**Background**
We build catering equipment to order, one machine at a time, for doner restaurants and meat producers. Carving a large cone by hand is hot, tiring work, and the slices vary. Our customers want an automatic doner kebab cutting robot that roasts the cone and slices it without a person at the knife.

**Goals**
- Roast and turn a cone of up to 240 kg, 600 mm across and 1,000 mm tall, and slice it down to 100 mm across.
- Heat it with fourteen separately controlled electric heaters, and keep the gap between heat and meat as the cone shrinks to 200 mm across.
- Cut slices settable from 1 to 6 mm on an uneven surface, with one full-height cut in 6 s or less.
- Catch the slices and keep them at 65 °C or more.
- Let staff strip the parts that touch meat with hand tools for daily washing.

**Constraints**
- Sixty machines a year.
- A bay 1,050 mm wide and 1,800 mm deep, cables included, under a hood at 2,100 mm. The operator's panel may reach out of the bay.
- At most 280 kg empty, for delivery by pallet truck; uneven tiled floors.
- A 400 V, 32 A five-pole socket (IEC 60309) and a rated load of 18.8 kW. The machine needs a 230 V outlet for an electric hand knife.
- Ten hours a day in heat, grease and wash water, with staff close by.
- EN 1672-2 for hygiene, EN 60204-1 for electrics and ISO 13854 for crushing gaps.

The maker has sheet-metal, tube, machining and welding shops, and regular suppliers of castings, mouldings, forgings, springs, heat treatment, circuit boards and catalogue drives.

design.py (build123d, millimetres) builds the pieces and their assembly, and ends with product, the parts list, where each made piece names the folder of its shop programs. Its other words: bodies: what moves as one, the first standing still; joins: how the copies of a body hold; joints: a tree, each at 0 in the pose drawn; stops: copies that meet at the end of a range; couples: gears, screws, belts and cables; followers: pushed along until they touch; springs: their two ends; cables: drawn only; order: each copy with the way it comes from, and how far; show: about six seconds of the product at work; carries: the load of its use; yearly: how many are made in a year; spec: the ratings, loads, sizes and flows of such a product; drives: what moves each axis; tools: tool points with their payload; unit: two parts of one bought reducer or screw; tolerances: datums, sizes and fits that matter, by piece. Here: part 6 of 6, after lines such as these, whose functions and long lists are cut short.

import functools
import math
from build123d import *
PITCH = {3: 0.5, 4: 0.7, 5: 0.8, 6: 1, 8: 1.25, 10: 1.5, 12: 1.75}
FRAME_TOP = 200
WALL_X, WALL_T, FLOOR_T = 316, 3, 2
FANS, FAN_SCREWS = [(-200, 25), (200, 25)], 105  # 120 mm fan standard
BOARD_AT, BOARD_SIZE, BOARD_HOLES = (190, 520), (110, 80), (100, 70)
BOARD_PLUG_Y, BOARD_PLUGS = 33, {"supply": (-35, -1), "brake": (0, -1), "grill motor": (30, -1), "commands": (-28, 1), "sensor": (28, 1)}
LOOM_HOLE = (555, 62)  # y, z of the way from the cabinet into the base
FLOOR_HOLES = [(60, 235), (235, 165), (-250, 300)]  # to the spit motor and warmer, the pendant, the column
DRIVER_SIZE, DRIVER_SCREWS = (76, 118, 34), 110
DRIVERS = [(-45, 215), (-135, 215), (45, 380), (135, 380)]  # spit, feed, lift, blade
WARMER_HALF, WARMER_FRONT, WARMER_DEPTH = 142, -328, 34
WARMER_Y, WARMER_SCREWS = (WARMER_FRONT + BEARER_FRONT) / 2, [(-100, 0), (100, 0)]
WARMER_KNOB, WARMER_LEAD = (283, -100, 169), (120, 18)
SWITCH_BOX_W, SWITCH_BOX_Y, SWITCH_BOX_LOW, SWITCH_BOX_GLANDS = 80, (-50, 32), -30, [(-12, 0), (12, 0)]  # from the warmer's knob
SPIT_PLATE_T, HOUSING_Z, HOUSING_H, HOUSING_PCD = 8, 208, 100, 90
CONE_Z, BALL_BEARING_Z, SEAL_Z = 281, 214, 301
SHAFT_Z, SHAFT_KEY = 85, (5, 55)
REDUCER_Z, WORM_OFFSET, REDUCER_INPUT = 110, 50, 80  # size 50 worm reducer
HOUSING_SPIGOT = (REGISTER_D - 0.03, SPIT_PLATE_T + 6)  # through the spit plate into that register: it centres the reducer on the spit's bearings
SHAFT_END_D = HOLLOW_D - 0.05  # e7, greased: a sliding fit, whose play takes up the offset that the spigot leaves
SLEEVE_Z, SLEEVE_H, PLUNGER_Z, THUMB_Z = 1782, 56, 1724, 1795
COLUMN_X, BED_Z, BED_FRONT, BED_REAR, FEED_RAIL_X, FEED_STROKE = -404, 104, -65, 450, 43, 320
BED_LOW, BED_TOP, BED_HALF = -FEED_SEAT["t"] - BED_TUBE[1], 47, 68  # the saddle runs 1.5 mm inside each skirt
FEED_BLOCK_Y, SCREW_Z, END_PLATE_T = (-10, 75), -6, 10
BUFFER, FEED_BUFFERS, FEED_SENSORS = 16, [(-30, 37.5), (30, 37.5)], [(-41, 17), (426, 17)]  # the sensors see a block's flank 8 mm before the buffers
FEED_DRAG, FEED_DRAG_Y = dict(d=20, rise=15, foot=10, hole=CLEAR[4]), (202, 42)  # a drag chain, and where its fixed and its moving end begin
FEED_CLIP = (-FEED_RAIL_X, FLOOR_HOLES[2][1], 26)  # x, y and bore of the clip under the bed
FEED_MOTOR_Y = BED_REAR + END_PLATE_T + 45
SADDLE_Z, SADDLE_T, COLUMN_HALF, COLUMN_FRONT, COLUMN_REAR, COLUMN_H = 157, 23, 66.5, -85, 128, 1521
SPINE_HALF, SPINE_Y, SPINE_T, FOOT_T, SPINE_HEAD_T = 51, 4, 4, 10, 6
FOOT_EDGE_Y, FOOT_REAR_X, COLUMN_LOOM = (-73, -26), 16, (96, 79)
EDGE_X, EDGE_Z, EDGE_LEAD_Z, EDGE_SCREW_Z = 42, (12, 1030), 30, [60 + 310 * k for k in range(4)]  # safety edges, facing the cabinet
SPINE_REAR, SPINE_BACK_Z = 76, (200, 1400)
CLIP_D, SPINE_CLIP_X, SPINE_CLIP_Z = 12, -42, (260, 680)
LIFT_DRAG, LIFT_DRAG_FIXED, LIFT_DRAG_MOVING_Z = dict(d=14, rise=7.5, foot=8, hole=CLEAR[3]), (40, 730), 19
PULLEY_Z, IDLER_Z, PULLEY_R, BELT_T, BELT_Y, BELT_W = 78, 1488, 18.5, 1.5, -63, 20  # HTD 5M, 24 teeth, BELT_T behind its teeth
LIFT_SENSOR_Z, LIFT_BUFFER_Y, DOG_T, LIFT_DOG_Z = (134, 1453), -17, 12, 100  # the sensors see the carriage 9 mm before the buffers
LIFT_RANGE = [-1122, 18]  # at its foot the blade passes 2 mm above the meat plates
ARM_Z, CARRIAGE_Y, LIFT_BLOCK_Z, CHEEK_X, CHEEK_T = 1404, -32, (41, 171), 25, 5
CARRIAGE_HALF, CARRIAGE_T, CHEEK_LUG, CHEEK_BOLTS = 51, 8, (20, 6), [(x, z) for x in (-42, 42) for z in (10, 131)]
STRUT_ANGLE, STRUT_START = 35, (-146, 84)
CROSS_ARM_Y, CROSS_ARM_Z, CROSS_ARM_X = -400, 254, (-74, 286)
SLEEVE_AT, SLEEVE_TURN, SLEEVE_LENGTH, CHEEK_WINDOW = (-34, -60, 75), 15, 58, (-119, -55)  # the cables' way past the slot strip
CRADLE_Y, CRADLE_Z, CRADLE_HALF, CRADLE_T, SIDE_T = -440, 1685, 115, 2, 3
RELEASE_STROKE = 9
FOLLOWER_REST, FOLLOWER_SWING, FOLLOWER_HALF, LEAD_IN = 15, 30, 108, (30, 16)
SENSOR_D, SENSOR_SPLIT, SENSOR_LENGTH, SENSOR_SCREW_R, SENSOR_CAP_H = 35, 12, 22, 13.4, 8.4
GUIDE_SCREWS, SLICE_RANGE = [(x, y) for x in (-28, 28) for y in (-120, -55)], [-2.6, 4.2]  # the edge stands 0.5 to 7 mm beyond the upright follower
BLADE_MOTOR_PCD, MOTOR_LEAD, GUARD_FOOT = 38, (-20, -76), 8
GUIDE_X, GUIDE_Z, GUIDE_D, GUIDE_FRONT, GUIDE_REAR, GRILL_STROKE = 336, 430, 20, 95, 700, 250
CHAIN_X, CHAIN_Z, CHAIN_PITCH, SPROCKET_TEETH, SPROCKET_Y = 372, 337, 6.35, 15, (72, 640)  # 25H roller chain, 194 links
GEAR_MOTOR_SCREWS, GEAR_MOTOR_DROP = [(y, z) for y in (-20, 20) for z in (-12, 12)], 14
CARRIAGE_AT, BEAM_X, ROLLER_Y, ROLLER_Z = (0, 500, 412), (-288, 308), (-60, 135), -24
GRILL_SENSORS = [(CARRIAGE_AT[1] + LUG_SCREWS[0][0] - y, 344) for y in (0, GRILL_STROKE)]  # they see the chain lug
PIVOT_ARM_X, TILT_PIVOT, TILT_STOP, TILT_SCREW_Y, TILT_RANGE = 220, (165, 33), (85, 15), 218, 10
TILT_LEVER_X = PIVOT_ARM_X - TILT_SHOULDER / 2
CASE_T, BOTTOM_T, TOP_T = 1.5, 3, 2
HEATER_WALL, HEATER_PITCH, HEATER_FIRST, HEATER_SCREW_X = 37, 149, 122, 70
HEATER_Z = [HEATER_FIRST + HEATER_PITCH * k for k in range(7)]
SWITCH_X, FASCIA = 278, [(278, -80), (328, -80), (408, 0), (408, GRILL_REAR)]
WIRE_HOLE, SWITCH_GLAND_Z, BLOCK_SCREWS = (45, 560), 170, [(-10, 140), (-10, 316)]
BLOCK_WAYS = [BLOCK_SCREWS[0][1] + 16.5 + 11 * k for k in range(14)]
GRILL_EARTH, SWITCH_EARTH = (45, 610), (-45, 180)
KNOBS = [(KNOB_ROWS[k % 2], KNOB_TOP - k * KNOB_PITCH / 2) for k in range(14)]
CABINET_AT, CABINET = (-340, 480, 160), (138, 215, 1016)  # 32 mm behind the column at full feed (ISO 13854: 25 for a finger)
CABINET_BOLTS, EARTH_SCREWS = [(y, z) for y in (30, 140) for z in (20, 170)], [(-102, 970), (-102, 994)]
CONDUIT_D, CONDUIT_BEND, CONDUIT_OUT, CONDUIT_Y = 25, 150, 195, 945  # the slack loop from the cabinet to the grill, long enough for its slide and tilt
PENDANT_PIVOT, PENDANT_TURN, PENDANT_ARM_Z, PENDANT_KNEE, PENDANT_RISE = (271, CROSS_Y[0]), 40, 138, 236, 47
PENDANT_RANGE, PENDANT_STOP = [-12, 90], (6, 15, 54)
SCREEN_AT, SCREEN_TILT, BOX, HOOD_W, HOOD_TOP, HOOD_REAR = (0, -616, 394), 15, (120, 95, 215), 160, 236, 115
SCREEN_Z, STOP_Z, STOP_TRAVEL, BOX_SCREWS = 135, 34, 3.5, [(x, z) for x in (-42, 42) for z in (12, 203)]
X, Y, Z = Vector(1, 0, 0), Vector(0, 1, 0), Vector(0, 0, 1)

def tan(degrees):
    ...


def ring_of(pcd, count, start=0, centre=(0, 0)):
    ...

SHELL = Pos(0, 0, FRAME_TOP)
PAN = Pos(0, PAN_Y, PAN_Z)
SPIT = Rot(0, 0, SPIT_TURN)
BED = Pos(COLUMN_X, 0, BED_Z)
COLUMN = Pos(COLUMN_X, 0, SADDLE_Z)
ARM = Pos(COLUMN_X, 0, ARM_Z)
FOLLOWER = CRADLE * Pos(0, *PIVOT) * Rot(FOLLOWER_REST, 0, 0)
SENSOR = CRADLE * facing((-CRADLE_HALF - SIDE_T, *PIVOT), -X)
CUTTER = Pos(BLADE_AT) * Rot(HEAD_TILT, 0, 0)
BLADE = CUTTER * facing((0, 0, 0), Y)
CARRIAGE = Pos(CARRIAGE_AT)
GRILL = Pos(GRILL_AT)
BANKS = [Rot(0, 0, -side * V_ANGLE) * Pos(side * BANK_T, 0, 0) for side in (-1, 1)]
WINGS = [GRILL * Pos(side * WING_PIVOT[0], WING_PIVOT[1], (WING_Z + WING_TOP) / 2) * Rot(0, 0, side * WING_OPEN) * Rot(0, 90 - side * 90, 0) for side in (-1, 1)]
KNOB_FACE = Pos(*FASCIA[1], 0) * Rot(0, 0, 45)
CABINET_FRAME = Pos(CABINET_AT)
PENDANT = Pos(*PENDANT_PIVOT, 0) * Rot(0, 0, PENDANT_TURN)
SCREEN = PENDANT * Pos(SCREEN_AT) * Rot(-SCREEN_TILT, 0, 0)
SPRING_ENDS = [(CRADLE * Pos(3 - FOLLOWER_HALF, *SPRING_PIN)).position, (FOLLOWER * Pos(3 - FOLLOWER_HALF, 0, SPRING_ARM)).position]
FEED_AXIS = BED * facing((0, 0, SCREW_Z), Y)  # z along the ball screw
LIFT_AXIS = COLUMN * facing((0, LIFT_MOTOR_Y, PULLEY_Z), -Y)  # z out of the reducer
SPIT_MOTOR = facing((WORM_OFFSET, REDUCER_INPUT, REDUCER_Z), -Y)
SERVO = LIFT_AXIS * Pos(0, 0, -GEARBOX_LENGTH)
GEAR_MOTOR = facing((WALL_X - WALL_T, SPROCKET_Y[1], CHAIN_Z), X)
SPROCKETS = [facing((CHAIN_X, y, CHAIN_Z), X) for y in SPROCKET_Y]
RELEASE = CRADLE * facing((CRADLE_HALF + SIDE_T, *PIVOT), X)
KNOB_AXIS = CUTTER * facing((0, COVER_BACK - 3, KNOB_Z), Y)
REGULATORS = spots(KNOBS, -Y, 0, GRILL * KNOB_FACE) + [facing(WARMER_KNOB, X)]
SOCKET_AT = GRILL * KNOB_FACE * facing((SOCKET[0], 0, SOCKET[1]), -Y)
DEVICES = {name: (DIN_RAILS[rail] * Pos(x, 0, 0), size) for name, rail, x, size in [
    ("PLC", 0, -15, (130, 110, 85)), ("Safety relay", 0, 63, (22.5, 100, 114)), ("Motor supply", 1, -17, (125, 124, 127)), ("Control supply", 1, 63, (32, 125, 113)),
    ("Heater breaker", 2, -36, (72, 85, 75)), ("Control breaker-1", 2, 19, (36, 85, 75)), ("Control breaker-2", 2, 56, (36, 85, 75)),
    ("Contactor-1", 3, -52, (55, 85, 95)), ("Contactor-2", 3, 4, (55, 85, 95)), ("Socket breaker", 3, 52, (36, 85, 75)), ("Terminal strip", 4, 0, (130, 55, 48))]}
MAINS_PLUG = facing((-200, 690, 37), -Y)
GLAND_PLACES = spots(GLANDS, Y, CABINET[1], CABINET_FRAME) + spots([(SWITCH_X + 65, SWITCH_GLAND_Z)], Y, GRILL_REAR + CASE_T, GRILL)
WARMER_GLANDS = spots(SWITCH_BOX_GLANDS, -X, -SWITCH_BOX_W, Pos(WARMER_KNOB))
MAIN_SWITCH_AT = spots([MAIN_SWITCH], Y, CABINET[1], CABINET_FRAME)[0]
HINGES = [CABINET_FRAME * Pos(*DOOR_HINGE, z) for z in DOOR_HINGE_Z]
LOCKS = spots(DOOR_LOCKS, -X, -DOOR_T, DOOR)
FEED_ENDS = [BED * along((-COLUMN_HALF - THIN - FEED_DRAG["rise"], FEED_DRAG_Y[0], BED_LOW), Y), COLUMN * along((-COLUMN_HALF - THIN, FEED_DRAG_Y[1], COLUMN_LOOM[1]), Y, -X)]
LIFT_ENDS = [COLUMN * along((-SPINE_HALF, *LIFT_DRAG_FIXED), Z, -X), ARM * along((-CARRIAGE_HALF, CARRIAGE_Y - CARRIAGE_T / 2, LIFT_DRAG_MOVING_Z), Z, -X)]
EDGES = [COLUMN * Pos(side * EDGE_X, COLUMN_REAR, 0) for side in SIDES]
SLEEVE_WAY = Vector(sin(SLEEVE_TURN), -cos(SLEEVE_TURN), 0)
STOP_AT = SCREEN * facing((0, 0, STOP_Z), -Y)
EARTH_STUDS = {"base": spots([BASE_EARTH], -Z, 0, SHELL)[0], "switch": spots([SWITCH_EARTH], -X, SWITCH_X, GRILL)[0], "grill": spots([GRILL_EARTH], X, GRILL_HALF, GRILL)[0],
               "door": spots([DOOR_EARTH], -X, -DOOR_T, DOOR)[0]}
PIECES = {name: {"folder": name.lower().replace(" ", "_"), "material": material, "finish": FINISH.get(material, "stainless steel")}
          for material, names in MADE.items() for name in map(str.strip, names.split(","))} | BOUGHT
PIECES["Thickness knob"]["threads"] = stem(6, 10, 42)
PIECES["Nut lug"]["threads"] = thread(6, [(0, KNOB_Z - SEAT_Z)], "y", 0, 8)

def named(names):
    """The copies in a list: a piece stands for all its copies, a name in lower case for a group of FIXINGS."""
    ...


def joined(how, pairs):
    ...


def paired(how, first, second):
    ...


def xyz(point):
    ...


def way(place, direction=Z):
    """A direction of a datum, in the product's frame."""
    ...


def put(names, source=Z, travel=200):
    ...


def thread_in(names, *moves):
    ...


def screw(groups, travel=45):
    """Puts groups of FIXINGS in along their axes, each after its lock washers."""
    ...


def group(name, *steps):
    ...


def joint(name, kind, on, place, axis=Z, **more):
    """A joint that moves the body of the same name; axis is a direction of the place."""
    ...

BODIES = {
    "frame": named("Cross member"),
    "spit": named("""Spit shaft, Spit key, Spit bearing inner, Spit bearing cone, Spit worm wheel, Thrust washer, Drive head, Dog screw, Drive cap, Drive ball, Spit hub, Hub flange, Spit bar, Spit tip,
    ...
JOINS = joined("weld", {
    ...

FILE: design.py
    "Pendant riser": "Pendant arm, Pendant back", "Pendant back": "Pendant hood, Hood cheek", "Pendant hood": "Hood cheek", "Pendant box": "Pendant side",
}) + paired("weld", "Foot plate, Mast foot plate", "foot nuts") + paired("weld", "Bed tube", "Feed rail seat") + paired("weld", "Cabinet cap", "Door sill") + joined("press", {
    "Spit worm": "Spit rotor",  # a keyed push fit, held in by the motor's screws
    "Ball screw": "Floating race, Fixed race",  # push fits against the screw's shoulders, the fixed one with its unit's lock nut
    "Spit housing": "Spit bearing outer, Spit bearing cup, Spit seal", "Spit shaft": "Spit bearing inner, Spit bearing cone", "Deck collar": "Deck seal", "Follower lever": "follower peg",
    "Sensor housing": "Follower bearing outer", "Follower shaft": "Follower bearing inner",  # the shaft's seat is k5, drawn at its nominal size
    "Drive boss": "Drive bush", "Bush plate-1": "Guide bush-1", "Bush plate-2": "Guide bush-2", "Base floor": "board posts", "Holder plunger": "Holder bush",
    "Main switch spindle": "Main switch handle", "Stop plunger": "Stop button",
}) + paired("press", "Knob", "Regulator spindle") + joined("glue", {"Follower shaft": "Sensor magnet", "Touch screen": "Touch screen glass", "Deck sill": "Deck gasket", "Cabinet door": "Door seal"}) + joined("snap", {
    "Touch screen": "Pendant box", "DIN rail-1": "PLC, Safety relay",
    "DIN rail-2": "Motor supply, Control supply", "DIN rail-3": "Heater breaker, Control breaker", "DIN rail-4": "Contactor, Socket breaker", "DIN rail-5": "Terminal strip",
}) + joined("rests", {
    "Middle runner": "Runner seat", "Left lid": "Lid runner-1, Middle runner", "Right lid": "Middle runner, Lid runner-2", "Strainer": "Pan", "Spit hub": "Drive ball-2", "Window frame": "Grill bottom",
    "Pane tape-1": "Window frame-1", "Pane tape-2": "Pane tape-1", "Pane tape-3": "Window frame-2", "Pane tape-4": "Pane tape-3",
    "Large meat plate": "Spit hub, Hub flange", "Middle meat plate": "Large meat plate", "Small meat plate": "Middle meat plate",
})

BLADE_AXIS, HEAD_UP = way(CUTTER, Y), way(CUTTER, Z)
SCREEN_BACK, SCREEN_SIDE, PENDANT_OUT = way(SCREEN, Y), way(SCREEN, X), way(PENDANT, -Y)
BANK_BACK, FASCIA_BACK = [way(bank, Y) for bank in BANKS], way(KNOB_FACE, Y)
BLOCKS_ASIDE = {"aside": {name: [0, shift, 0] for name, shift in zip(named("Feed block"), (12, 48) * 2)}}
HEATER_NAMES = [",".join(f"{piece}-{7 * side + k}" for k in range(1, 8) for piece in ("Heater", "Heater ribbon")) for side in (0, 1)]
ORDER = [
    # the welded base
    put("Cross member"), put("Pivot spacer-1", X, 40), put("Right rail", X), put("Left rail", -X), put("Bearer"), put("Front tie"), put("Leg, Hanger", -Z), put("Side leg", X), put("Mast leg", Y), put("Outrigger", -Z),
    put("Tube cap-1, Mast flange-1"), *screw("mast nuts"), put("Tube cap-2", -Y),
    *[step for k, (plate, nut) in enumerate(zip(named("Foot plate, Mast foot plate"), named("foot nuts")), 1) for step in (group(f"foot {k}", put(plate), put(nut)), put(f"@foot {k}", -Z))],
    put("Bed tube"), put("Feed rail seat"), put("Bed front plate", -Y), put("Bed rear plate", Y), put("Right bed skirt", Y, 700), put("Left bed skirt", -X), put("Bed tray", Y), put("Pendant stop", -Z),
    put("Spit plate"), put("Base floor"), put("Right wall", Z, 300), put("Left wall", Z, 300), put("Front wall", -Y), put("Rear wall", Z, 300), put("Pan shelf", -Y, 300), put("Lid beam", -Y), put("Lid runner", -Y),
    put("Runner tie", -Y), put("Runner seat"), put("Deck sill"), put("Warmer box, Warmer switch box", -Z), put("Warmer switch end", -Z), put("Guide rail, Drive boss", X), put("Guide bracket, Roller track"), put("Stop tab", X, 40),
    put("Foot pad, Foot stem", -Z, 60), put("board posts", -Z, 30), thread_in("Warmer heater", Z * 45, -Y * 200), *screw("warmer"),
    put("Warmer gland", -X, 30), thread_in("Warmer gland nut", X * 16, -Y * 80), thread_in("Regulator-15, Regulator spindle-15", -X * 36, -Y * 80), *screw("warmer regulator"), put("Knob-15", X, 40),
    put("Warmer grommet", Y, 30), put("Warmer switch lid", -Y, 40), *screw("warmer switch lid"),
    # the spit drive
    group("spit shaft", put("Spit shaft"), put("Spit bearing cone", -Z, 230)),  # the 30206 is separable: its cone is pressed onto the shaft, and its cup into the housing
    group("spindle", put("Spit housing"), put("Spit bearing outer, Spit bearing inner"), put("Spit bearing cup"), put("@spit shaft", Z, 320), put("Spit seal"), put("Spit key", way(SPIT, X), 40)),
    put("@spindle", Z, 350),
    group("spit gear", put("Spit reducer, Spit worm wheel, Spit worm"), put("Spit motor, Spit rotor", Y, 60), *screw("spit motor", 110)), put("@spit gear", -Z), *screw("spit housing"),
    # the feed
    group("feed screw", put("Ball screw, Ball nut"), put("Nut bracket", -Y, 140), *screw("ball nut"), put("Floating support, Floating race", -Y, 40), put("Fixed support, Fixed race", Y, 80)),
    put("@feed screw"), *screw("front support, rear support"), put("Feed rail, Feed block"),
    screw("feed rails")[0] | BLOCKS_ASIDE, put("Buffer-1, Buffer-2", Y, 8) | BLOCKS_ASIDE, put("Buffer-3, Buffer-4", -Y, 20),
    put("Feed limit sensor", X, 40), put("Feed coupling", Y, 40), put("Motor standoff", Y, 40), put("Feed motor, Feed rotor", Y, 60),
    *screw("feed motor", 110), *screw("coupling"),
    put("Saddle"), *screw("saddle, nut bracket"), put("Bed cover"), *screw("bed cover"), put("Bed grommet", Y, 20), put("Feed clip", -Z, 30), *screw("feed clip", 20), put("Feed drag chain end-1", Z, 40), *screw("bed drag end"),
    # the column and the arm
    group("spine", put("Spine"), put("Spine foot", -Z), put("Spine back", Y), put("Spine head"), put("Lift motor bracket", -Y), put("Lift rail seat, Buffer post", -Y), put("Lift rail, Lift block", -Y),
          *screw("lift rails"), put("Buffer-5", Z, 40), put("Buffer-6", -Z, 40), put("Lift limit sensor", Y, 60), put("Cable clip", Y, 30), *screw("spine clips"),
          put("Lift drag chain end-1", -X, 30), *screw("spine drag end")),
    put("@spine"), *screw("spine"),
    group("lift gear", put("Lift reducer, Lift reducer output, Lift reducer input"), put("Lift servo, Lift rotor", Y, 60), *screw("servo", 110), *screw("servo hub")),
    put("@lift gear", Y), *screw("lift reducer"), put("Lift pulley", -Y, 40), *screw("lift pulley"),
    group("tensioner", put("Tensioner plate"), put("Idler post", -Y)), put("@tensioner", -Y), *screw("belt jacks"), put("Lift idler, Idler sleeve", -Y, 60), *screw("idler", 60),
    group("lift carriage", put("Carriage plate"), put("Lift dog", Y), put("Lift drag chain end-2", -X, 30), *screw("arm drag end")), put("@lift carriage", -Y), *screw("carriage plate"),
    {"put": ["Lift belt-1"], "in_place": "wound"}, *screw("tensioner, tensioner nuts"),  # the jacks draw the belt tight before these lock it
    group("arm", put("Strut"), put("Cheek", X), put("Cable cheek", -X), put("Cable sleeve", -SLEEVE_WAY, 80), put("Cheek lug", Y), put("Shoe front", -Z), put("Shoe top"), put("Cross arm", -Y), put("Arm stub", -Z), put("Stub cap", X),
          put("Arm end plate", -X), put("Cradle left plate", X), put("follower stop", -X, 30), put("Cradle", -Y), put("Cradle right plate", X), put("Cutter seat", HEAD_UP), put("Nut lug", HEAD_UP)),
    put("@arm", -Y, 300), *screw("cheek lugs"), put("Arm grommet", Y, 20), put("Cradle grommet", X, 20),
    thread_in("Belt pad", -Y * 3, Z * 92, -Y * 100), thread_in("Belt jaw", -X * 2, -Y * 3, Z * 92, -Y * 100), *screw("belt clamp"),
    *[group(f"column side {k}", put(side), put(f"Safety edge rail-{k}, Safety edge-{k}", Y, 30), *screw(f"safety edge {k}")) for k, side in enumerate(("Left column side", "Right column side"), 1)],
    put("@column side 2", Z, 1550), put("@column side 1", -X, 90), *screw("column sides"), put("Column grommet", -X, 30), put("Feed drag chain end-2", -X, 30), *screw("column drag end"), put("Strip spacer", -Y, 30),
    group("column cap", put("Column cap"), put("Column hood", -Z), put("Slot strip", -Z)), put("@column cap", Z, 1500), *screw("column cap, spine head"),
    *screw("slot strip"), put("Arm end cover", -X, 40), *screw("end cover"),
    # the follower and the cutter
    put("Spring anchor-1", X, 40),
    group("follower shaft", put("Follower shaft"), put("Follower bearing outer-1, Follower bearing inner-1", -X, 40), put("Follower bearing outer-2, Follower bearing inner-2", -X, 40),
          put("follower clip", -Y, 30)),  # each bearing is pressed on by its inner ring, and both then go into the housing by their outer rings
    group("sensor", put("Sensor housing"), put("@follower shaft", -X, 40), put("Sensor magnet", -X, 40), put("Sensor ring", -X, 40), put("Sensor board", -X, 40), put("Sensor cap", -X, 40)),
    put("@sensor", -X, 40), *screw("sensor"), group("lever", put("Follower lever"), *screw("follower peg"), put("Spring anchor-2", X, 30)), put("@lever", X, 30), *screw("follower lever", 20),
    put("Follower spring", X, 30), thread_in("Follower", X * 4.5, Y * 80), put("Release barrel, Release pin", X, 40),
    group("slide", put("Motor slide"), *screw("guard nuts", 15)), put("@slide", HEAD_UP), put("Guide screw", HEAD_UP, 40), *screw("guide nuts", 10),
    thread_in("Blade motor, Blade rotor", -BLADE_AXIS * 14, HEAD_UP * 120), *screw("blade motor"),
    put("Blade hub", BLADE_AXIS, 40), *screw("blade hub", 70), put("Blade", BLADE_AXIS, 10), put("Blade screw", BLADE_AXIS, 20),
    group("cover", put("Motor cover"), put("Cover back", -BLADE_AXIS), *screw("knob washer"), put("Thickness knob", -BLADE_AXIS, 60), put("knob clip", HEAD_UP, 20)),
    put("@cover", -BLADE_AXIS), *screw("motor cover"), put("Guard pin-1", -X, 20), put("Guard pin-2", X, 20), put("Blade guard", HEAD_UP), put("Guard thumb screw-1", -X, 20), put("Guard thumb screw-2", X, 20),
    # the electrics in the base, and the grill's drive
    put("Drive bush", X, 60), put("Grill limit sensor", -X, 60), thread_in("Grill motor, Grill motor shaft", -X * 90, -Y * 20, Z * 150), *screw("gear motor", 60), put("Drive sprocket", X, 40), *screw("sprocket", 30),
    group("chain post", put("Sprocket post"), put("Chain shield", X)), put("@chain post", X), *screw("post washer, post screw", 25),
    put("Idler sprocket", X, 40), put("Sprocket screw", X, 40), *screw("base earth", 20), put("Earth washer-1", Z, 20), *screw("base earth nut", 20),
    put("Floor grommet"), put("DIN rail-1, DIN rail-2"), *screw("base rails"), put("PLC, Motor supply, Control supply, Safety relay"),
    put("Spit driver, Feed driver, Lift driver, Blade driver, Interface board, Fan"), *screw("drivers, board"), put("Fan filter", -Z, 40), *screw("fans"),
    # the pendant
    group("pendant box", put("Pendant box"), put("Pendant side-1", -SCREEN_SIDE), put("Pendant side-2", SCREEN_SIDE), thread_in("Stop switch, Stop plunger", SCREEN_BACK * 28, way(SCREEN) * 50, SCREEN_BACK * 100),
          put("Touch screen, Touch screen glass", -SCREEN_BACK), put("Stop collar", -SCREEN_BACK), put("Switch bezel-2", -SCREEN_BACK), put("Stop button", -SCREEN_BACK)),
    group("pendant", put("Pendant arm"), put("Pivot spacer-2", -PENDANT_OUT, 50), put("Pendant riser", PENDANT_OUT), put("Pendant back", -SCREEN_BACK), put("Pendant grommet", -SCREEN_BACK, 20),
          put("Hood cheek"), put("Pendant hood"), put("@pendant box", -SCREEN_BACK), *screw("pendant box")),
    put("Friction disc", -Z, 40), put("@pendant", -Z), put("pendant washer", -Z, 40), *screw("pendant pin", 110), *screw("pendant spring, pendant nut"),
    # the cabinet
    group("cabinet", put("Cabinet"), put("Seam backing", Y, 40), put("Cabinet cap-1", -Z), put("Cabinet cap-2"), put("Door sill", -X), put("Door hinge", Y), put("Loom duct", X), put("Gland-1, Gland-2", Y), put("Gland nut-1, Gland nut-2", -Y, 30),
          thread_in("Earth bar", Y * 60, -Z * 60, -X * 100), *screw("earth bar"), put("Main switch, Main switch spindle", -Y, 60), put("Switch bezel-1", Y), put("Main switch handle", Y)),
    put("Cabinet spacer, Rail spacer", -X), put("@cabinet", -X), *screw("cabinet foot, cabinet", 60), thread_in("cabinet foot nuts", X * 15, -Z * 120), thread_in("cabinet nuts", X * 45, Z * 100),
    put("DIN rail-3, DIN rail-4, DIN rail-5", -X), *screw("cabinet rails"), put("Heater breaker, Control breaker, Socket breaker, Contactor, Terminal strip", -X), put("Mains plug", Y),
    group("door", put("Cabinet door"), put("Door hinge eye", -X), *screw("door earth"), put("Earth washer-4", X, 20), *screw("door earth nut"), put("Door seal", X),
          put("Door lock-1, Door lock cam-1", X), put("Door lock-2, Door lock cam-2", X), put("Door lock nut", -X)),
    thread_in("@door", Z * 22, Y * 13, -X * 150),
    # the deck, the carriage and the grill
    group("deck", put("Deck"), put("Deck collar, Deck rib"), put("Deck cross rib"), put("Rib cap", -Y), put("Deck seal")), put("Deck gasket"), put("@deck"), *screw("deck"),

    group("drive head", put("Drive head"), put("Drive ball"), put("Drive cap")), put("Thrust washer", Z, 40), put("@drive head"), put("Dog screw-1", way(SPIT, -Y), 20), put("Dog screw-2", way(SPIT, Y), 20),
    group("carriage", put("Carriage beam"), put("Slider inner", X), put("Bush plate", X), put("Slider outer", X), put("Roller plate", -X), put("Left pivot arm, Right pivot arm", Y), put("Jack plate"),
          put("Rest lug", -Y), put("Rest stud, Rest roller", X, 40),
          put("Guide bush-1", -Y), put("Guide bush-2", Y), put("Track roller", -X), put("Guide bar", -Y, 700)),
    thread_in("@carriage", X * 25, Z * 150), *screw("guide bar"), put("Chain lug", X), *screw("chain lug"), {"put": ["Chain-1"], "in_place": "wound"}, put("Chain jaw", X), *screw("chain jaw"),
    put("Chain guard", X), *screw("chain guard"),
    group("switch wall", put("Switch wall"), put("Terminal block", X), *screw("terminal block, switch earth"), put("Earth washer-2", X, 20), *screw("switch earth nut")),
    group("switch housing", put("Switch fascia"), put("@switch wall", -X), put("Switch cap-1", -Z), put("Switch cap-2"), put("Wire duct", -X), put("Grill handle", -Y), *screw("handle"),
          *[thread_in(",".join(named("Regulator")[row:-1:2] + named("Regulator spindle")[row:-1:2]), FASCIA_BACK * 22, way(KNOB_FACE, X) * shift, Y * 220) for row, shift in ((0, -14), (1, 20))],
          *screw("regulators"), put(",".join(named("Knob")[:-1]), -FASCIA_BACK, 40),
          put("Knife socket", -FASCIA_BACK, 50), *screw("socket")),
    group("switch back", put("Switch back"), put("Gland-3", Y), put("Gland nut-3", -Y)),
    *[group(f"window {k + 1}", put(f"Window frame-{k + 1}"), put(f"Wire pull-{k + 1}", -back), put(f"Glazing strip-{2 * k + 1}, Glazing strip-{2 * k + 2}", back), put(f"Frame tie-{k + 1}", back),
            *[put(f"Pane-{n}, Pane tape-{n}", Z, 1130) for n in (2 * k + 1, 2 * k + 2)])
      for k, back in enumerate(BANK_BACK)],
    group("grill", put("Grill bottom"), *screw("window pegs"), put("Heater wall"), put("Grill right side", X), put("Grill left side", -X), put("Centre strip"), put("Grill top"), put("Tilt lever", -Z), put("Wing bracket", -Y),
          *[step for k, back in enumerate(BANK_BACK) for step in (put(HEATER_NAMES[k], -back, 60), *screw(f"heaters {k + 1}", 20))],
          *[thread_in(f"@window {k}", Z * 5.4, -back * 30) for k, back in enumerate(BANK_BACK, 1)], *screw("window frames"),
          *screw("grill earth", 20), put("Earth washer-3", -X, 30), *screw("grill earth nut", 30), put("Switch spacer", X), put("@switch housing", X), thread_in("switch housing", -X * 70, Y * 200), *screw("switch housing nuts"), put("Grill back", Y), *screw("grill back"), put("@switch back", Y), *screw("switch back, switch top"),
          put("Wing", -Y), put("wing washers", -Y, 30), *screw("wing pins, wing nuts", 20)),
    thread_in("@grill", Z * 14, -Y * 30, Z * 200), put("Tilt pin-1, Tilt pin-3", X, 30), put("Tilt pin-2, Tilt pin-4", -X, 30), put("Tilt screw", Z, 60),
    # the mast, the spit and the loose ware
    group("mast", put("Mast flange-2"), put("Mast post"), put("Cabinet stay", -X), put("Mast slope"), put("Mast nose", -Y), put("Mast cap", -Y), put("Mast pad"), put("top studs")),
    put("@mast", Y), *screw("mast, cabinet stay"), group("top bar", put("Top bar"), put("Holder sleeve", -Z)), put("@top bar"), *screw("top bar"),
    group("spit", put("Spit hub"), put("Hub flange"), put("Spit bar"), put("Spit tip")), thread_in("@spit", Z * 28, X * 120),
    group("plunger", put("Holder plunger"), put("Holder bush", -Z, 30)), put("@plunger"), put("Holder screw", X, 30),
    put("Large meat plate", way(SPIT, -Y), 220), put("Middle meat plate", way(SPIT, -Y), 170), put("Small meat plate", way(SPIT, -Y), 110),
    group("pan", put("Pan"), put("Pan end-1", X), put("Pan end-2", -X), put("Pan rail", -Z), put("Strainer")), put("@pan", -Y, 300),
    group("left lid", put("Left lid"), put("Lid cleat-1, Lid cleat-2", -Z)), group("right lid", put("Right lid"), put("Lid cleat-3, Lid cleat-4", -Z)),
    thread_in("Middle runner", Z * 30, -Y * 450), thread_in("@left lid", Z * 4.5, -Y * 450), thread_in("@right lid", Z * 4.5, -Y * 450),
]


def cable(d, *route, finish="black rubber", bend=0):
    """A cable through corners, each bent on 3.2 diameters or on bend. A body's name hands the corners after it to that body; a number is their radius, until a 0."""
    body, radius, corners = "frame", 0, []
    for item in route:
        if isinstance(item, str):
            body = item
        elif isinstance(item, (int, float)):
            radius = item
        else:
            corners.append((body, Vector(item), radius or bend or 3.2 * d))
    legs = [(b[1] - a[1]).normalized() for a, b in zip(corners, corners[1:])]
    through = [[corners[0][0], xyz(corners[0][1]), xyz(legs[0])]]
    for (body, corner, radius), before, after in zip(corners[1:], legs, legs[1:]):
        reach = radius * tan(before.get_angle(after) / 2)
        through += [[body, xyz(corner + leg * step), xyz(leg)] for leg, step in ((before, -reach), (after, reach))][reach < 0.5:]
    return {"d": d, "finish": finish, "through": through + [[corners[-1][0], xyz(corners[-1][1]), xyz(legs[-1])]]}


def at(place, *points):
    return [(place * Pos(point)).position for point in points]


def beside(lane, *points, across=(1, 1, 1)):
    """The corners of a loom, shifted for one of its cables."""
    return [point if isinstance(point, (str, int, float)) else Vector(point) + Vector(across) * lane for point in points]


def terminal(name, side, x, rise=24):
    """From a terminal in a rail device's upper (1) or lower (-1) row, outward."""
    place, (w, h, depth) = DEVICES[name]
    return at(place, *[(4.5 - w / 2 + 9 * x, side * (h / 2 - 7), depth - 16 + z) for z in (-6, rise)])


def driver_plug(k, y, rise):
    return at(SHELL * Pos(*DRIVERS[k], FLOOR_T), (DRIVER_SIZE[0] / 2 - 6, y, 18), (DRIVER_SIZE[0] / 2 - 6, y, rise))


def board_plug(name, rise):
    x, side = BOARD_PLUGS[name]
    return at(SHELL * Pos(*BOARD_AT, 9.6), (x, side * BOARD_PLUG_Y, 0), (x, side * BOARD_PLUG_Y, rise))


def drag_chain(ends, size, slack, moving):
    """From the fixed end round the loop to the moving end; slack is the shorter straight run."""
    (fixed, free), out = [at(end, (0, 0, size["rise"]))[0] for end in ends], way(ends[0], -X)
    ahead = (free - fixed).dot(out)
    radius = (free - fixed - out * ahead).length / 2
    far = max(ahead, 0) + slack + radius
    return [fixed, radius - 1, fixed + out * far, free + out * (far - ahead), 0, moving, free]


FEED_CHAIN, LIFT_CHAIN = drag_chain(FEED_ENDS, FEED_DRAG, 5, "column"), drag_chain(LIFT_ENDS, LIFT_DRAG, 30, "arm")


def to_column(lane):
    """Down through the floor, under the bed and through the feed's drag chain into the column."""
    (x, y), hole, mouth = FLOOR_HOLES[2], at(COLUMN, (-COLUMN_HALF, *COLUMN_LOOM))[0], FEED_CHAIN[0]
    low = BED_Z + BED_LOW - 1 - FEED_CLIP[2] / 2
    return beside(lane, (x, y, 290), (x, y, low), (mouth.X, y, low)) + beside(lane / 2, mouth + Y * 56, *FEED_CHAIN, (mouth.X, hole.Y, hole.Z))


def to_head(lane):
    """Up the spine's back, through the lift's drag chain to the carriage, and through the sleeve, the shoe and the strut into the cross arm."""
    rise, rear, sleeve = (CROSS_ARM_Z - 4 - STRUT_START[1]) / tan(STRUT_ANGLE), SPINE_REAR + 3 + CLIP_D / 2, Vector(SLEEVE_AT)
    side, (y, z) = -SPINE_HALF - LIFT_DRAG["rise"], LIFT_DRAG_FIXED
    spine = at(COLUMN, (SPINE_CLIP_X + 6, *COLUMN_LOOM), (SPINE_CLIP_X + 6, COLUMN_LOOM[0], 130), (SPINE_CLIP_X, rear, 200), (SPINE_CLIP_X, rear, z - 10), (side, rear, z + 40), (side, rear, z + 80), (side, y, z + 80))
    arm = at(ARM, (side, CARRIAGE_Y - CARRIAGE_T / 2, 36), (side, -47, 56), sleeve - SLEEVE_WAY * 12, sleeve + SLEEVE_WAY * (SLEEVE_LENGTH + 15))
    return (beside(lane, *spine, *LIFT_CHAIN, *arm, across=(0, -0.5, 0.5))
            + at(ARM, (lane, STRUT_START[0] - rise, CROSS_ARM_Z - 4 + lane), (lane, CROSS_ARM_Y - 11, CROSS_ARM_Z - 4 + lane)))


def to_pendant(lane):
    (x, y), knee = FLOOR_HOLES[1], (lane, -PENDANT_KNEE, PENDANT_ARM_Z)
    return [(x + lane / 2, y + lane / 2, 290), (x + lane / 2, y + lane / 2, PENDANT_ARM_Z), "pendant", *at(PENDANT, (lane, 20, PENDANT_ARM_Z), knee), *at(SCREEN, (lane / 2, BOX[1], 61))]


def heater_lead(k):
    """From a regulator through the wire duct to its heater."""
    (u, z), bank, height = KNOBS[k], BANKS[k % 2], HEATER_Z[6 - k // 2]
    y, level, x = WIRE_HOLE[0] + 5 * (k % 4 - 1.5), WIRE_HOLE[1] + 5 * (k // 4 - 1.5), 5 * (k // 4)
    rise, drop = [(312 + x, y, z)] * (abs(z - level) > 30), [(226 - x, y + 22, height)] * (abs(height - level) > 30)
    return cable(5, "grill", *at(GRILL * KNOB_FACE, (u, 26.5, z), (u, 44, z)), *at(GRILL, *rise, (312 + x, y, level), (226 - x, y, level), *drop),
                 *at(GRILL, *[(-100, y + 22, height)][k % 2:]), *at(GRILL * bank, (0, 90, height), (0, HEATER_WALL + 12, height)), finish="white fabric", bend=15)


LOOM = (CABINET_AT[0], LOOM_HOLE[0], LOOM_HOLE[1] + FRAME_TOP)


def to_base(lane):
    """Down behind the cabinet's door and through the loom duct."""
    return beside(lane, (-450, 525, 540), (-420, LOOM[1], LOOM[2]), (-280, LOOM[1], LOOM[2]))


def block_way(row, k):
    return at(GRILL, (SWITCH_X + CASE_T + 22, BLOCK_SCREWS[0][0] + row * 7, BLOCK_WAYS[k]))[0]


def earth_stud(name, rise):
    """From the end of a stud, outward."""
    return at(EARTH_STUDS[name], (0, 0, -12), (0, 0, -12 - rise))


def earth_way(side, z):
    """From a way of the cabinet's earth bar, outward."""
    return at(CABINET_FRAME * Pos(EARTH_SCREWS[0][0], CASE_T + 4.5, EARTH_SCREWS[0][1] + z), (side * 5, 0, 0), (side * 24, 0, 0))


def switch_lead(k):
    """From a terminal under the main switch, downward."""
    return at(MAIN_SWITCH_AT, *[(-20, y, 8 * k - 50) for y in (20, 45)])


def conduit(k):
    """One of the seven places in the conduit to the grill, from inside the cabinet to inside the switch housing."""
    u, v = [*ring_of(11, 6), (0, 0)][k]
    return beside(1, *at(GLAND_PLACES[1], (0, 0, -45)), *CONDUIT, *at(GLAND_PLACES[2], (0, 0, -35)), across=(u, 0, v))


CORD = [*at(MAINS_PLUG, (0, 0, 0), (0, 0, -100)), *at(GLAND_PLACES[0], (0, 0, 130), (0, 0, -72)), (-452, 600, 560), (-400, 680, 700)]
CONDUIT = [CONDUIT_BEND, *at(GLAND_PLACES[1], (0, 0, CONDUIT_OUT)), (-200, CONDUIT_Y, 480), "grill", (150, CONDUIT_Y, 520), *at(GLAND_PLACES[2], (0, 0, CONDUIT_OUT)), 0]
GREY, EARTH, WARMER_Z = "grey plastic", "green plastic", FRAME_TOP - WARMER_DEPTH
CABLES = [
    # mains and heating
    cable(20, *CORD, *at(MAIN_SWITCH_AT, (5, 20, -15))),
    cable(4.5, 64, *CORD, (-400, 680, 980), 0, (-395, 600, 1030), *earth_way(1, 32)[::-1], finish=EARTH),
    *[cable(5, *switch_lead(3 + k), *terminal(f"Control breaker-{k}", -1, 1, 30)[::-1]) for k in (1, 2)],
    *[cable(4.5, *route, finish=finish) for k, finish in enumerate(("brown plastic", "black plastic", GREY, "blue plastic")) for route in (  # L1, L2, L3 and N, 6 mm2
        [*switch_lead(k), *terminal("Heater breaker", -1, 2 * k, 30)[::-1]],
        [*terminal("Heater breaker", 1, 2 * k, 48), *terminal("Contactor-1", -1, k, 28)[::-1]],
        [*terminal("Contactor-1", 1, k, 28), *terminal("Terminal strip", -1, 2 + k, 75)[::-1]])],
    *[cable(4.5, *terminal("Terminal strip", 1, 2 + k, 40), *conduit(k), block_way(1, k) + X * 38, block_way(1, k), finish="white fabric") for k in range(4)],  # 6 mm2, silicone and glass braid
    cable(5, *terminal("Control breaker-2", 1, 1, 44), *terminal("Contactor-2", -1, 3)[::-1]),
    cable(4.5, *earth_way(1, -7), (-418, 494, 660), *terminal("Terminal strip", -1, 0, 52)[::-1], finish=EARTH),
    cable(CONDUIT_D, *at(GLAND_PLACES[1], (0, 0, 32)), *CONDUIT, *at(GLAND_PLACES[2], (0, 0, 32)), finish="steel"),
    cable(4, *terminal("Terminal strip", 1, 0, 70), *[point + Vector(0, -9, 9) for point in to_base(0)], *earth_stud("base", 65)[::-1], finish=EARTH),
    cable(4.5, *terminal("Terminal strip", 1, 1, 40), *conduit(4), *earth_stud("switch", 24)[::-1], finish=EARTH),
    cable(4, "grill", *earth_stud("switch", 16), *at(GRILL, *[(x, WIRE_HOLE[0], WIRE_HOLE[1] + 14) for x in (306, 222)]), *earth_stud("grill", 24)[::-1], finish=EARTH),
    *[cable(5, "grill", block_way(-1, (k + 7) % 14), block_way(-1, (k + 7) % 14) + X * 20, *at(GRILL * KNOB_FACE, (u + 12, 54 + 5 * ((k + 2) % 3), z - 14), (u + 12, 26.5, z - 14)), finish="white fabric", bend=15)
      for k, (u, z) in enumerate(KNOBS)],
    *[cable(3.5, *route, finish=finish) for k, colour in enumerate(("brown plastic", "blue plastic")) for route, finish in (  # the knife socket's L and N, 2.5 mm2
        ([*terminal("Heater breaker", 1, 5 + 2 * k, 38), *terminal("Socket breaker", -1, 1 + k, 38)[::-1]], colour),  # from ahead of contactor 1
        ([*terminal("Socket breaker", 1, 1 + k, 45), (-438, 635 + 9 * k, 640), *conduit(5 + k), *at(SOCKET_AT, *[(14 * k - 7, 0, z) for z in (-68, -28)])], "white fabric"))],
    cable(3.5, "grill", *earth_stud("switch", 16), *at(GRILL, (304, SWITCH_EARTH[0], 100)), *at(SOCKET_AT, (0, 8, -60), (0, 8, -28)), finish=EARTH),
    cable(4, *earth_way(-1, 16), (-455, 645, 1146), (-455, 645, 1050), "door", (-452, 600, 1050), *earth_stud("door", 18)[::-1], finish=EARTH),
    *[heater_lead(k) for k in range(14)],
    cable(5, *terminal("Contactor-2", 1, 1, 38), *to_base(-10), (-290, 470, 252), (-290, 300, 252), (-250, 290, 280), (-30, 300, 280), (54, 239, 250), (54, 239, 150), (150, 200, 110),
          *at(WARMER_GLANDS[1], (0, 0, 53), (0, 0, 26.5 - SWITCH_BOX_W))),
    cable(5, *at(WARMER_GLANDS[0], (0, 0, 26.5 - SWITCH_BOX_W), (0, 0, WARMER_KNOB[0] - SWITCH_BOX_W - WARMER_LEAD[0])), *[(WARMER_LEAD[0], y, WARMER_Z + WARMER_LEAD[1]) for y in (-150, WARMER_Y + 66)],
          (112, WARMER_Y + 50, WARMER_Z + 34)),
    # supplies, commands and the stop circuit
    cable(5, *terminal("Control breaker-1", 1, 2, 58), *to_base(-5), (-285, 470, 330), *terminal("Control supply", 1, 1, 40)[::-1]),
    cable(5, *terminal("Contactor-2", 1, 3, 38), *to_base(0), (-280, 464, 336), *terminal("Motor supply", 1, 1, 26)[::-1]),
    *[cable(4, *terminal(f"Contactor-{k}", 1, 5, 32), *to_base(5 * k), (-275 + 5 * k, 476, 342), *terminal("Safety relay", -1, k - 1, 46)[::-1], finish=GREY) for k in (1, 2)],
    *[cable(6, *terminal("Motor supply", -1, 4 + 2 * k, 34), *driver_plug(k, 36, 146)[::-1], finish="red plastic") for k in range(4)],
    *[cable(4, *terminal("PLC", -1, 10 + k, 50), (-60 + 5 * k, 470, 321), (-60 + 5 * k, 300, 321), *driver_plug(k, 12, 119)[::-1], finish=GREY) for k in range(4)],
    cable(4, *terminal("Control supply", 1, 0, 30), *terminal("PLC", -1, 9, 58)[::-1], finish="red plastic"),
    cable(4, *terminal("Control supply", 1, 2, 30), *terminal("Safety relay", -1, 0, 29)[::-1], finish="red plastic"),
    cable(4, *terminal("Safety relay", 1, 1, 34), *board_plug("supply", 135)[::-1], finish="red plastic"),
    cable(4, *terminal("Safety relay", 1, 0, 34), *terminal("PLC", 1, 6, 63)[::-1], finish=GREY),  # signal contact and reset
    cable(5, *terminal("PLC", 1, 13, 52), *board_plug("commands", 112)[::-1], finish=GREY),
    cable(3, *driver_plug(2, 24, 70), *board_plug("commands", 60)[::-1], finish=GREY),
    *[cable(2, *terminal("Control supply", -1, k, 44 - 3 * k), (x + 4 * k, 120, 343 - 3 * k), (x + 4 * k, y, 260), (x + 4 * k, y, FRAME_TOP + FLOOR_T + 22), finish=finish)
      for x, y in FANS for k, finish in enumerate(("red plastic", "black plastic"))],
    cable(5, *terminal("PLC", 1, 11, 40), (230, 588, 311), *to_pendant(-11), *at(SCREEN, (-5, 70, 80), (-5, 72, 120), (-5, 46, 120)), finish=GREY),
    cable(5, *terminal("Safety relay", -1, 1, 24), *to_pendant(11), *at(SCREEN, (5, 68, 62), (5, 68, STOP_Z - 8), (5, 46.5, STOP_Z - 8)), finish="yellow plastic"),
    *[cable(3, *terminal("Safety relay", -1, k, 20), (-272, 470, 320), *to_column(2 + k), *at(COLUMN, (-EDGE_X, *COLUMN_LOOM), *[(x, COLUMN_LOOM[0], EDGE_LEAD_Z) for x in (-EDGE_X, EDGE_X)[:k + 1]]),
            *at(edge, (0, 0, EDGE_LEAD_Z)), finish="yellow plastic") for k, edge in enumerate(EDGES)],
    # the drag chains' links are drawn as a hose round their cables
    cable(FEED_DRAG["d"], *FEED_CHAIN, finish="black plastic"),
    cable(LIFT_DRAG["d"], "column", *LIFT_CHAIN, finish="black plastic"),
    # motors and sensors
    cable(6, *driver_plug(0, -24, 60), (66, 230, 262), (66, 230, REDUCER_Z), (66, REDUCER_INPUT + 98, REDUCER_Z)),
    cable(5, *board_plug("grill motor", 60), (WALL_X - 22, 490, 280), *at(GEAR_MOTOR, (-150, -GEAR_MOTOR_DROP, -19), (-110, -GEAR_MOTOR_DROP, -19))),
    *[cable(3, *terminal("PLC", 1, 7 + k, 50), (240, y, 330), (260, y, z), (WALL_X - WALL_T - 20, y, z), finish=GREY) for k, (y, z) in enumerate(GRILL_SENSORS)],
    cable(7, *driver_plug(1, -24, 70), (-244, 296, 272), (-244, 296, 130), (-280, 520, 140), (-340, 640, BED_Z + SCREW_Z), (COLUMN_X, 640, BED_Z + SCREW_Z), (COLUMN_X, FEED_MOTOR_Y + 100, BED_Z + SCREW_Z)),
    *[cable(3, *terminal("PLC", -1, k, 20 + 4 * k), (-264 + 3 * k, 476, 291 + 4 * k), (-258, 298 + 8 * k, 270), (-258, 298 + 8 * k, 146), *at(BED, (135, y, z), (96.5, y, z)), finish=GREY)
      for k, (y, z) in enumerate(FEED_SENSORS)],
    cable(6, *driver_plug(2, -36, 88), (60, 296, 290), *to_column(-6), *at(COLUMN, (-30, COLUMN_LOOM[0] - 6, COLUMN_LOOM[1] - 6)), finish="orange plastic"),
    cable(4, *driver_plug(2, -16, 80), (64, 300, 282), *to_column(-2), *at(COLUMN, (-30, COLUMN_LOOM[0] - 2, COLUMN_LOOM[1] - 2)), finish=GREY),
    cable(3, *board_plug("brake", 90), (190, 306, 299), *to_column(1), *at(COLUMN, (-30, COLUMN_LOOM[0] + 1, COLUMN_LOOM[1] + 1)), finish=GREY),
    *[cable(3, *terminal("PLC", -1, 2 + k, 28), (-268, 470, 299), *to_column(k - 1), *at(COLUMN, (-38, COLUMN_LOOM[0] + k - 1, COLUMN_LOOM[1] + k - 1), (-38, COLUMN_LOOM[0] + k - 1, LIFT_SENSOR_Z[0] - 12 * k),
            (6 * k, 50, LIFT_SENSOR_Z[0] + 6 * k), *[(6, 50, z)][:k], (0, 19, z)), finish=GREY)
      for k, z in enumerate(LIFT_SENSOR_Z)],
    cable(6, *driver_plug(3, -24, 92), (150, 304, 294), *to_column(5), *to_head(4), (-CRADLE_HALF, CROSS_ARM_Y, CRADLE_Z - 32), "cutter", *at(CUTTER, (*MOTOR_LEAD, -68), (*MOTOR_LEAD, -27))),
    cable(3, *board_plug("sensor", 110), (170, 308, 319), *to_column(-4), *to_head(-5), *at(ARM, (CROSS_ARM_X[1] - 75, CROSS_ARM_Y - 6, CROSS_ARM_Z), (CROSS_ARM_X[1] - 75, CROSS_ARM_Y + 38, CROSS_ARM_Z)), *at(SENSOR, (0, 0, 45), (0, 0, SENSOR_LENGTH + 1.6)), finish=GREY),
]

# The grill leans back once it is drawn forward and its left wing clears the mast.
TILT_AXIS, TILT_ROOM = CARRIAGE * Pos(0, *TILT_PIVOT), {"grill slide": GRILL_STROKE, "left wing": 30}
CHAIN_RATIO = 360 / (SPROCKET_TEETH * CHAIN_PITCH)
product = {
    "name": "Automatic doner robot with 14 heaters",
    "yearly": 60,
    "pieces": PIECES,
    "bodies": BODIES,
    "joins": JOINS,
    "joints": [
        joint("spit", "hinge", "frame", Pos(0, 0, HOUSING_Z)),
        joint("spit rotor", "hinge", "frame", SPIT_MOTOR, -Z),
        joint("holder screw", "screw", "frame", Pos(0, 0, THUMB_Z), X, pitch=PITCH[5], range=[0, 2520], comes_out=True),
        joint("plunger", "slide", "frame", Pos(0, 0, SLEEVE_Z), range=[0, 120], comes_out=True, after={"holder screw": 360}, holds_by=["Holder screw-1", "Holder plunger-1"]),
        joint("feed", "slide", "frame", COLUMN, Y, moves="column", range=[0, FEED_STROKE]),
        joint("feed screw", "hinge", "frame", FEED_AXIS),
        joint("lift", "slide", "column", ARM, moves="arm", range=LIFT_RANGE),  # the cradle passes outside the meat plates, which are drawn out as the cone shrinks
        joint("lift pulley", "hinge", "column", LIFT_AXIS),
        joint("lift rotor", "hinge", "column", SERVO),
        joint("lift idler", "hinge", "column", COLUMN * Pos(0, BELT_Y, IDLER_Z), -Y),
        joint("follower", "hinge", "arm", FOLLOWER, -X, range=[0, FOLLOWER_SWING]),
        joint("release pin", "slide", "arm", RELEASE, range=[0, RELEASE_STROKE], holds_by=["Release barrel-1", "Release pin-1"]),
        joint("slice", "slide", "arm", CUTTER, Y, moves="cutter", range=SLICE_RANGE),
        joint("thickness knob", "hinge", "cutter", KNOB_AXIS, range=[round(360 * end) for end in SLICE_RANGE], holds_by=named("knob washer, Cover back")),
        joint("blade", "hinge", "cutter", BLADE),
        joint("grill slide", "slide", "frame", Pos(GUIDE_X, CARRIAGE_AT[1], GUIDE_Z), -Y, moves="carriage", range=[0, GRILL_STROKE]),
        joint("drive sprocket", "hinge", "frame", SPROCKETS[1]),
        joint("idler sprocket", "hinge", "frame", SPROCKETS[0]),
        joint("tilt screw", "screw", "carriage", CARRIAGE * Pos(TILT_LEVER_X, TILT_SCREW_Y, 60), pitch=1.5, range=[-2226, 0], after=TILT_ROOM),
        joint("grill tilt", "hinge", "carriage", TILT_AXIS, -X, moves="grill", range=[0, TILT_RANGE], after=TILT_ROOM),
        *[joint(name, "hinge", "grill", WINGS[k], -Z, range=[-8, 150], holds_by=[named("wing washers")[k], f"Wing-{k + 1}"]) for k, name in enumerate(("left wing", "right wing"))],
        *[joint(f"knob {k}", "hinge", "grill" if k < 15 else "frame", place, holds_by=[f"Regulator-{k}", f"Regulator spindle-{k}"]) for k, place in enumerate(REGULATORS, 1)],
        joint("pendant", "hinge", "frame", PENDANT * Pos(0, 0, PENDANT_ARM_Z), range=PENDANT_RANGE, holds_by=["Friction disc-1", "Pendant arm-1"]),
        joint("stop button", "slide", "pendant", STOP_AT, -Z, range=[0, STOP_TRAVEL], holds_by=named("Stop switch, Stop plunger")),
        joint("main switch", "hinge", "frame", MAIN_SWITCH_AT, holds_by=named("Main switch, Main switch spindle")),
        joint("door", "hinge", "frame", HINGES[0], -Z, range=[0, 110], after={"door lock 1": 90, "door lock 2": 90}, holds_by=["Door lock cam-1", "Cabinet-1"]),
        *[joint(f"door lock {k}", "hinge", "door", place, holds_by=[f"Door lock-{k}", f"Door lock cam-{k}"]) for k, place in enumerate(LOCKS, 1)],
        joint("pan", "slide", "frame", PAN, -Y, range=[0, 280], loose=True),
    ],
    "stops": [{"joint": name, "at": at, "between": named(between)} for name, at, between in [
        ("feed", 0, "Buffer-1, Saddle"), ("feed", FEED_STROKE, "Buffer-3, Saddle"), ("lift", LIFT_RANGE[0], "Buffer-5, Lift dog"), ("lift", LIFT_RANGE[1], "Buffer-6, Lift dog"),
        ("pendant", PENDANT_RANGE[0], "Pendant stop-1, Pendant arm"), ("pendant", PENDANT_RANGE[1], "Pendant stop-2, Pendant arm"),
        ("follower", 0, "follower stop, Follower lever"), ("follower", FOLLOWER_SWING, "follower stop, Follower lever"), ("release pin", 0, "Release barrel, Release pin"), ("release pin", RELEASE_STROKE, "Release barrel, Release pin"),
        ("slice", SLICE_RANGE[0], "Guide screw-1, Motor slide"), ("slice", SLICE_RANGE[1], "Guide screw-1, Motor slide"),
        ("grill slide", 0, "Stop tab-2, Bush plate-2"), ("grill slide", GRILL_STROKE, "Stop tab-1, Bush plate-1"),
        ("stop button", 0, "Stop switch, Stop plunger"), ("stop button", STOP_TRAVEL, "Stop switch, Stop plunger")]],

    "couples": [
        {"follows": "spit rotor", "drive": "spit", "ratio": 40, "between": named("Spit worm, Spit worm wheel"), "unit": True},
        {"follows": "feed screw", "drive": "feed", "ratio": -360 / 5, "between": named("Ball screw, Ball nut"), "unit": True},
        {"follows": "lift pulley", "drive": "lift", "ratio": 360 / (24 * 5), "between": named("Lift pulley, Belt jaw"), "belt": "Lift belt-1"},
        {"follows": "lift rotor", "drive": "lift pulley", "ratio": 10, "between": named("Lift reducer input, Lift reducer output"), "unit": True},
        {"follows": "lift idler", "drive": "lift pulley", "between": named("Lift idler, Lift pulley"), "belt": "Lift belt-1"},
        {"follows": "slice", "drive": "thickness knob", "ratio": 1 / 360, "between": named("Nut lug, Thickness knob")},
        {"follows": "drive sprocket", "drive": "grill slide", "ratio": CHAIN_RATIO, "between": named("Drive sprocket, Chain lug"), "belt": "Chain-1"},
        {"follows": "idler sprocket", "drive": "drive sprocket", "between": named("Idler sprocket, Drive sprocket"), "belt": "Chain-1"},
    ],
    "followers": [{"joint": "grill tilt", "between": named("Tilt lever-2, Tilt screw"), "toward": -1}],
    "springs": [{"copy": "Follower spring-1", "from": ["arm", xyz(SPRING_ENDS[0])], "to": ["follower", xyz(SPRING_ENDS[1])]}],
    "drives": [
        {"joint": "spit", "by": named("Spit motor, Spit rotor"), "rated": 50, "peak": 80, "speed": 30},
        {"joint": "feed", "by": named("Feed motor, Feed rotor"), "rated": 600, "peak": 1500, "speed": 80},  # the driver's current limit holds it to 600 N
        {"joint": "lift", "by": named("Lift servo, Lift rotor"), "rated": 300, "peak": 900, "speed": 300, "brake": True},
        {"joint": "blade", "by": named("Blade motor, Blade rotor"), "rated": 0.48, "peak": 1.4, "speed": 18000},
        {"joint": "grill slide", "by": named("Grill motor, Grill motor shaft"), "rated": 190, "peak": 400, "speed": 40},
    ],
    "tools": [{"on": "Blade-1", "at": xyz(BLADE.position), "payload_kg": 3}, {"on": "Spit bar-1", "at": [0, 0, 1050], "payload_kg": 240}],
    # Rails: 400 V 3 N, 32 A from the plug through the main switch. Heater breaker and contactor 1 feed the 14 regulators and their heaters (230 V, 5.4 A each, 5 / 5 / 4 on the phases)
    # by four 6 mm2 cores in the conduit and a 10 A fuse for each. Ahead of contactor 1 the heater breaker also feeds the knife socket, on the lighter phase, by 2.5 mm2 cores behind its own 16 A, 30 mA residual-current breaker.
    # Both control breakers are on that phase too.
    # Control breaker 1 (10 A, 30 mA) feeds the 24 V 5 A supply: PLC, safety relay, screen, limit sensors and fans. Control breaker 2 (10 A, 30 mA) and contactor 2 feed the warmer's regulator (1.7 A)
    # and the 48 V supply (20 A, 30 A peak): spit driver (4 A), feed driver (4 A motor, limited to 1.1 A, encoder), lift driver (6 A, 18 A peak, encoder), blade driver (4 A, 12 A peak, Hall sensors). These are winding
    # currents; the supply gives their power, 13 A rated and 29 A with all four at their peak. Each driver has a power, a command and a motor cable.
    # The interface board's relays reverse the grill motor (24 V 1.5 A) and lift the servo's brake (24 V 0.3 A), the latter only while the lift driver's brake output says that it holds the arm; its 5 V rail
    # feeds the angle sensor, whose signal goes to the PLC. The two contacts of the stop button and of each safety edge open the safety relay, which drops both contactors and the interface board,
    # and so the grill motor and the brake. Its signal contact tells the PLC, which stops all axes at once; the relay closes again only on a reset from the screen.
    # The plug's earth core ends on the cabinet's earth bar, and earth wires run from there to studs in the base, the door, the switch housing and the grill, and to the knife socket.
    # Each sheathed cable holds all the cores of its circuit.
    "cables": CABLES,
    "order": ORDER,
    "show": [
        {"move": {"grill slide": 120, "spit": 45, "feed": 110}, "seconds": 1.2},
        {"move": {"lift": -1100, "blade": 3600, "follower": 15}, "seconds": 1.8},
        {"move": {"feed": 60, "follower": 0, "blade": 4320}, "seconds": 0.4},
        {"move": {"lift": -150, "spit": 70, "blade": 5760}, "seconds": 1.2},
        {"move": {"feed": 200, "blade": 6480, "follower": 15}, "seconds": 0.6},
        {"move": {"lift": -900, "blade": 10080}, "seconds": 1.4},
    ],
    "carries": [{"on": ["Small meat plate-1"], "newtons": 2350}],
    "tolerances": {  # what keeps the spit's bearings in line with the reducer's; the housing's datums are its flange and its spigot
        "Spit housing": {"datums": [[HOUSING_PCD / 2, 0, 0], [HOUSING_SPIGOT[0] / 2, 0, -SPIT_PLATE_T]],
                         "features": [{"at": [HOUSING_SPIGOT[0] / 2, 0, -SPIT_PLATE_T], "size": "js7"},
                                      *[{"at": [0, 0, z + 5 - HOUSING_Z], "position": 0.03} for z in (BALL_BEARING_Z, CONE_Z)]]},
        "Spit shaft": {"features": [{"at": [-SHAFT_END_D / 2, 0, SHAFT_KEY[1]], "size": "js7"}]},
    },
    "spec": {"size": [None, 1290, 1860], "grams": 220000, "volts": 400, "watts": 18800, "hot": dict.fromkeys(named("Heater ribbon"), 800) | dict.fromkeys(named("Heater"), 250) | {"Warmer heater-1": 95}},
}
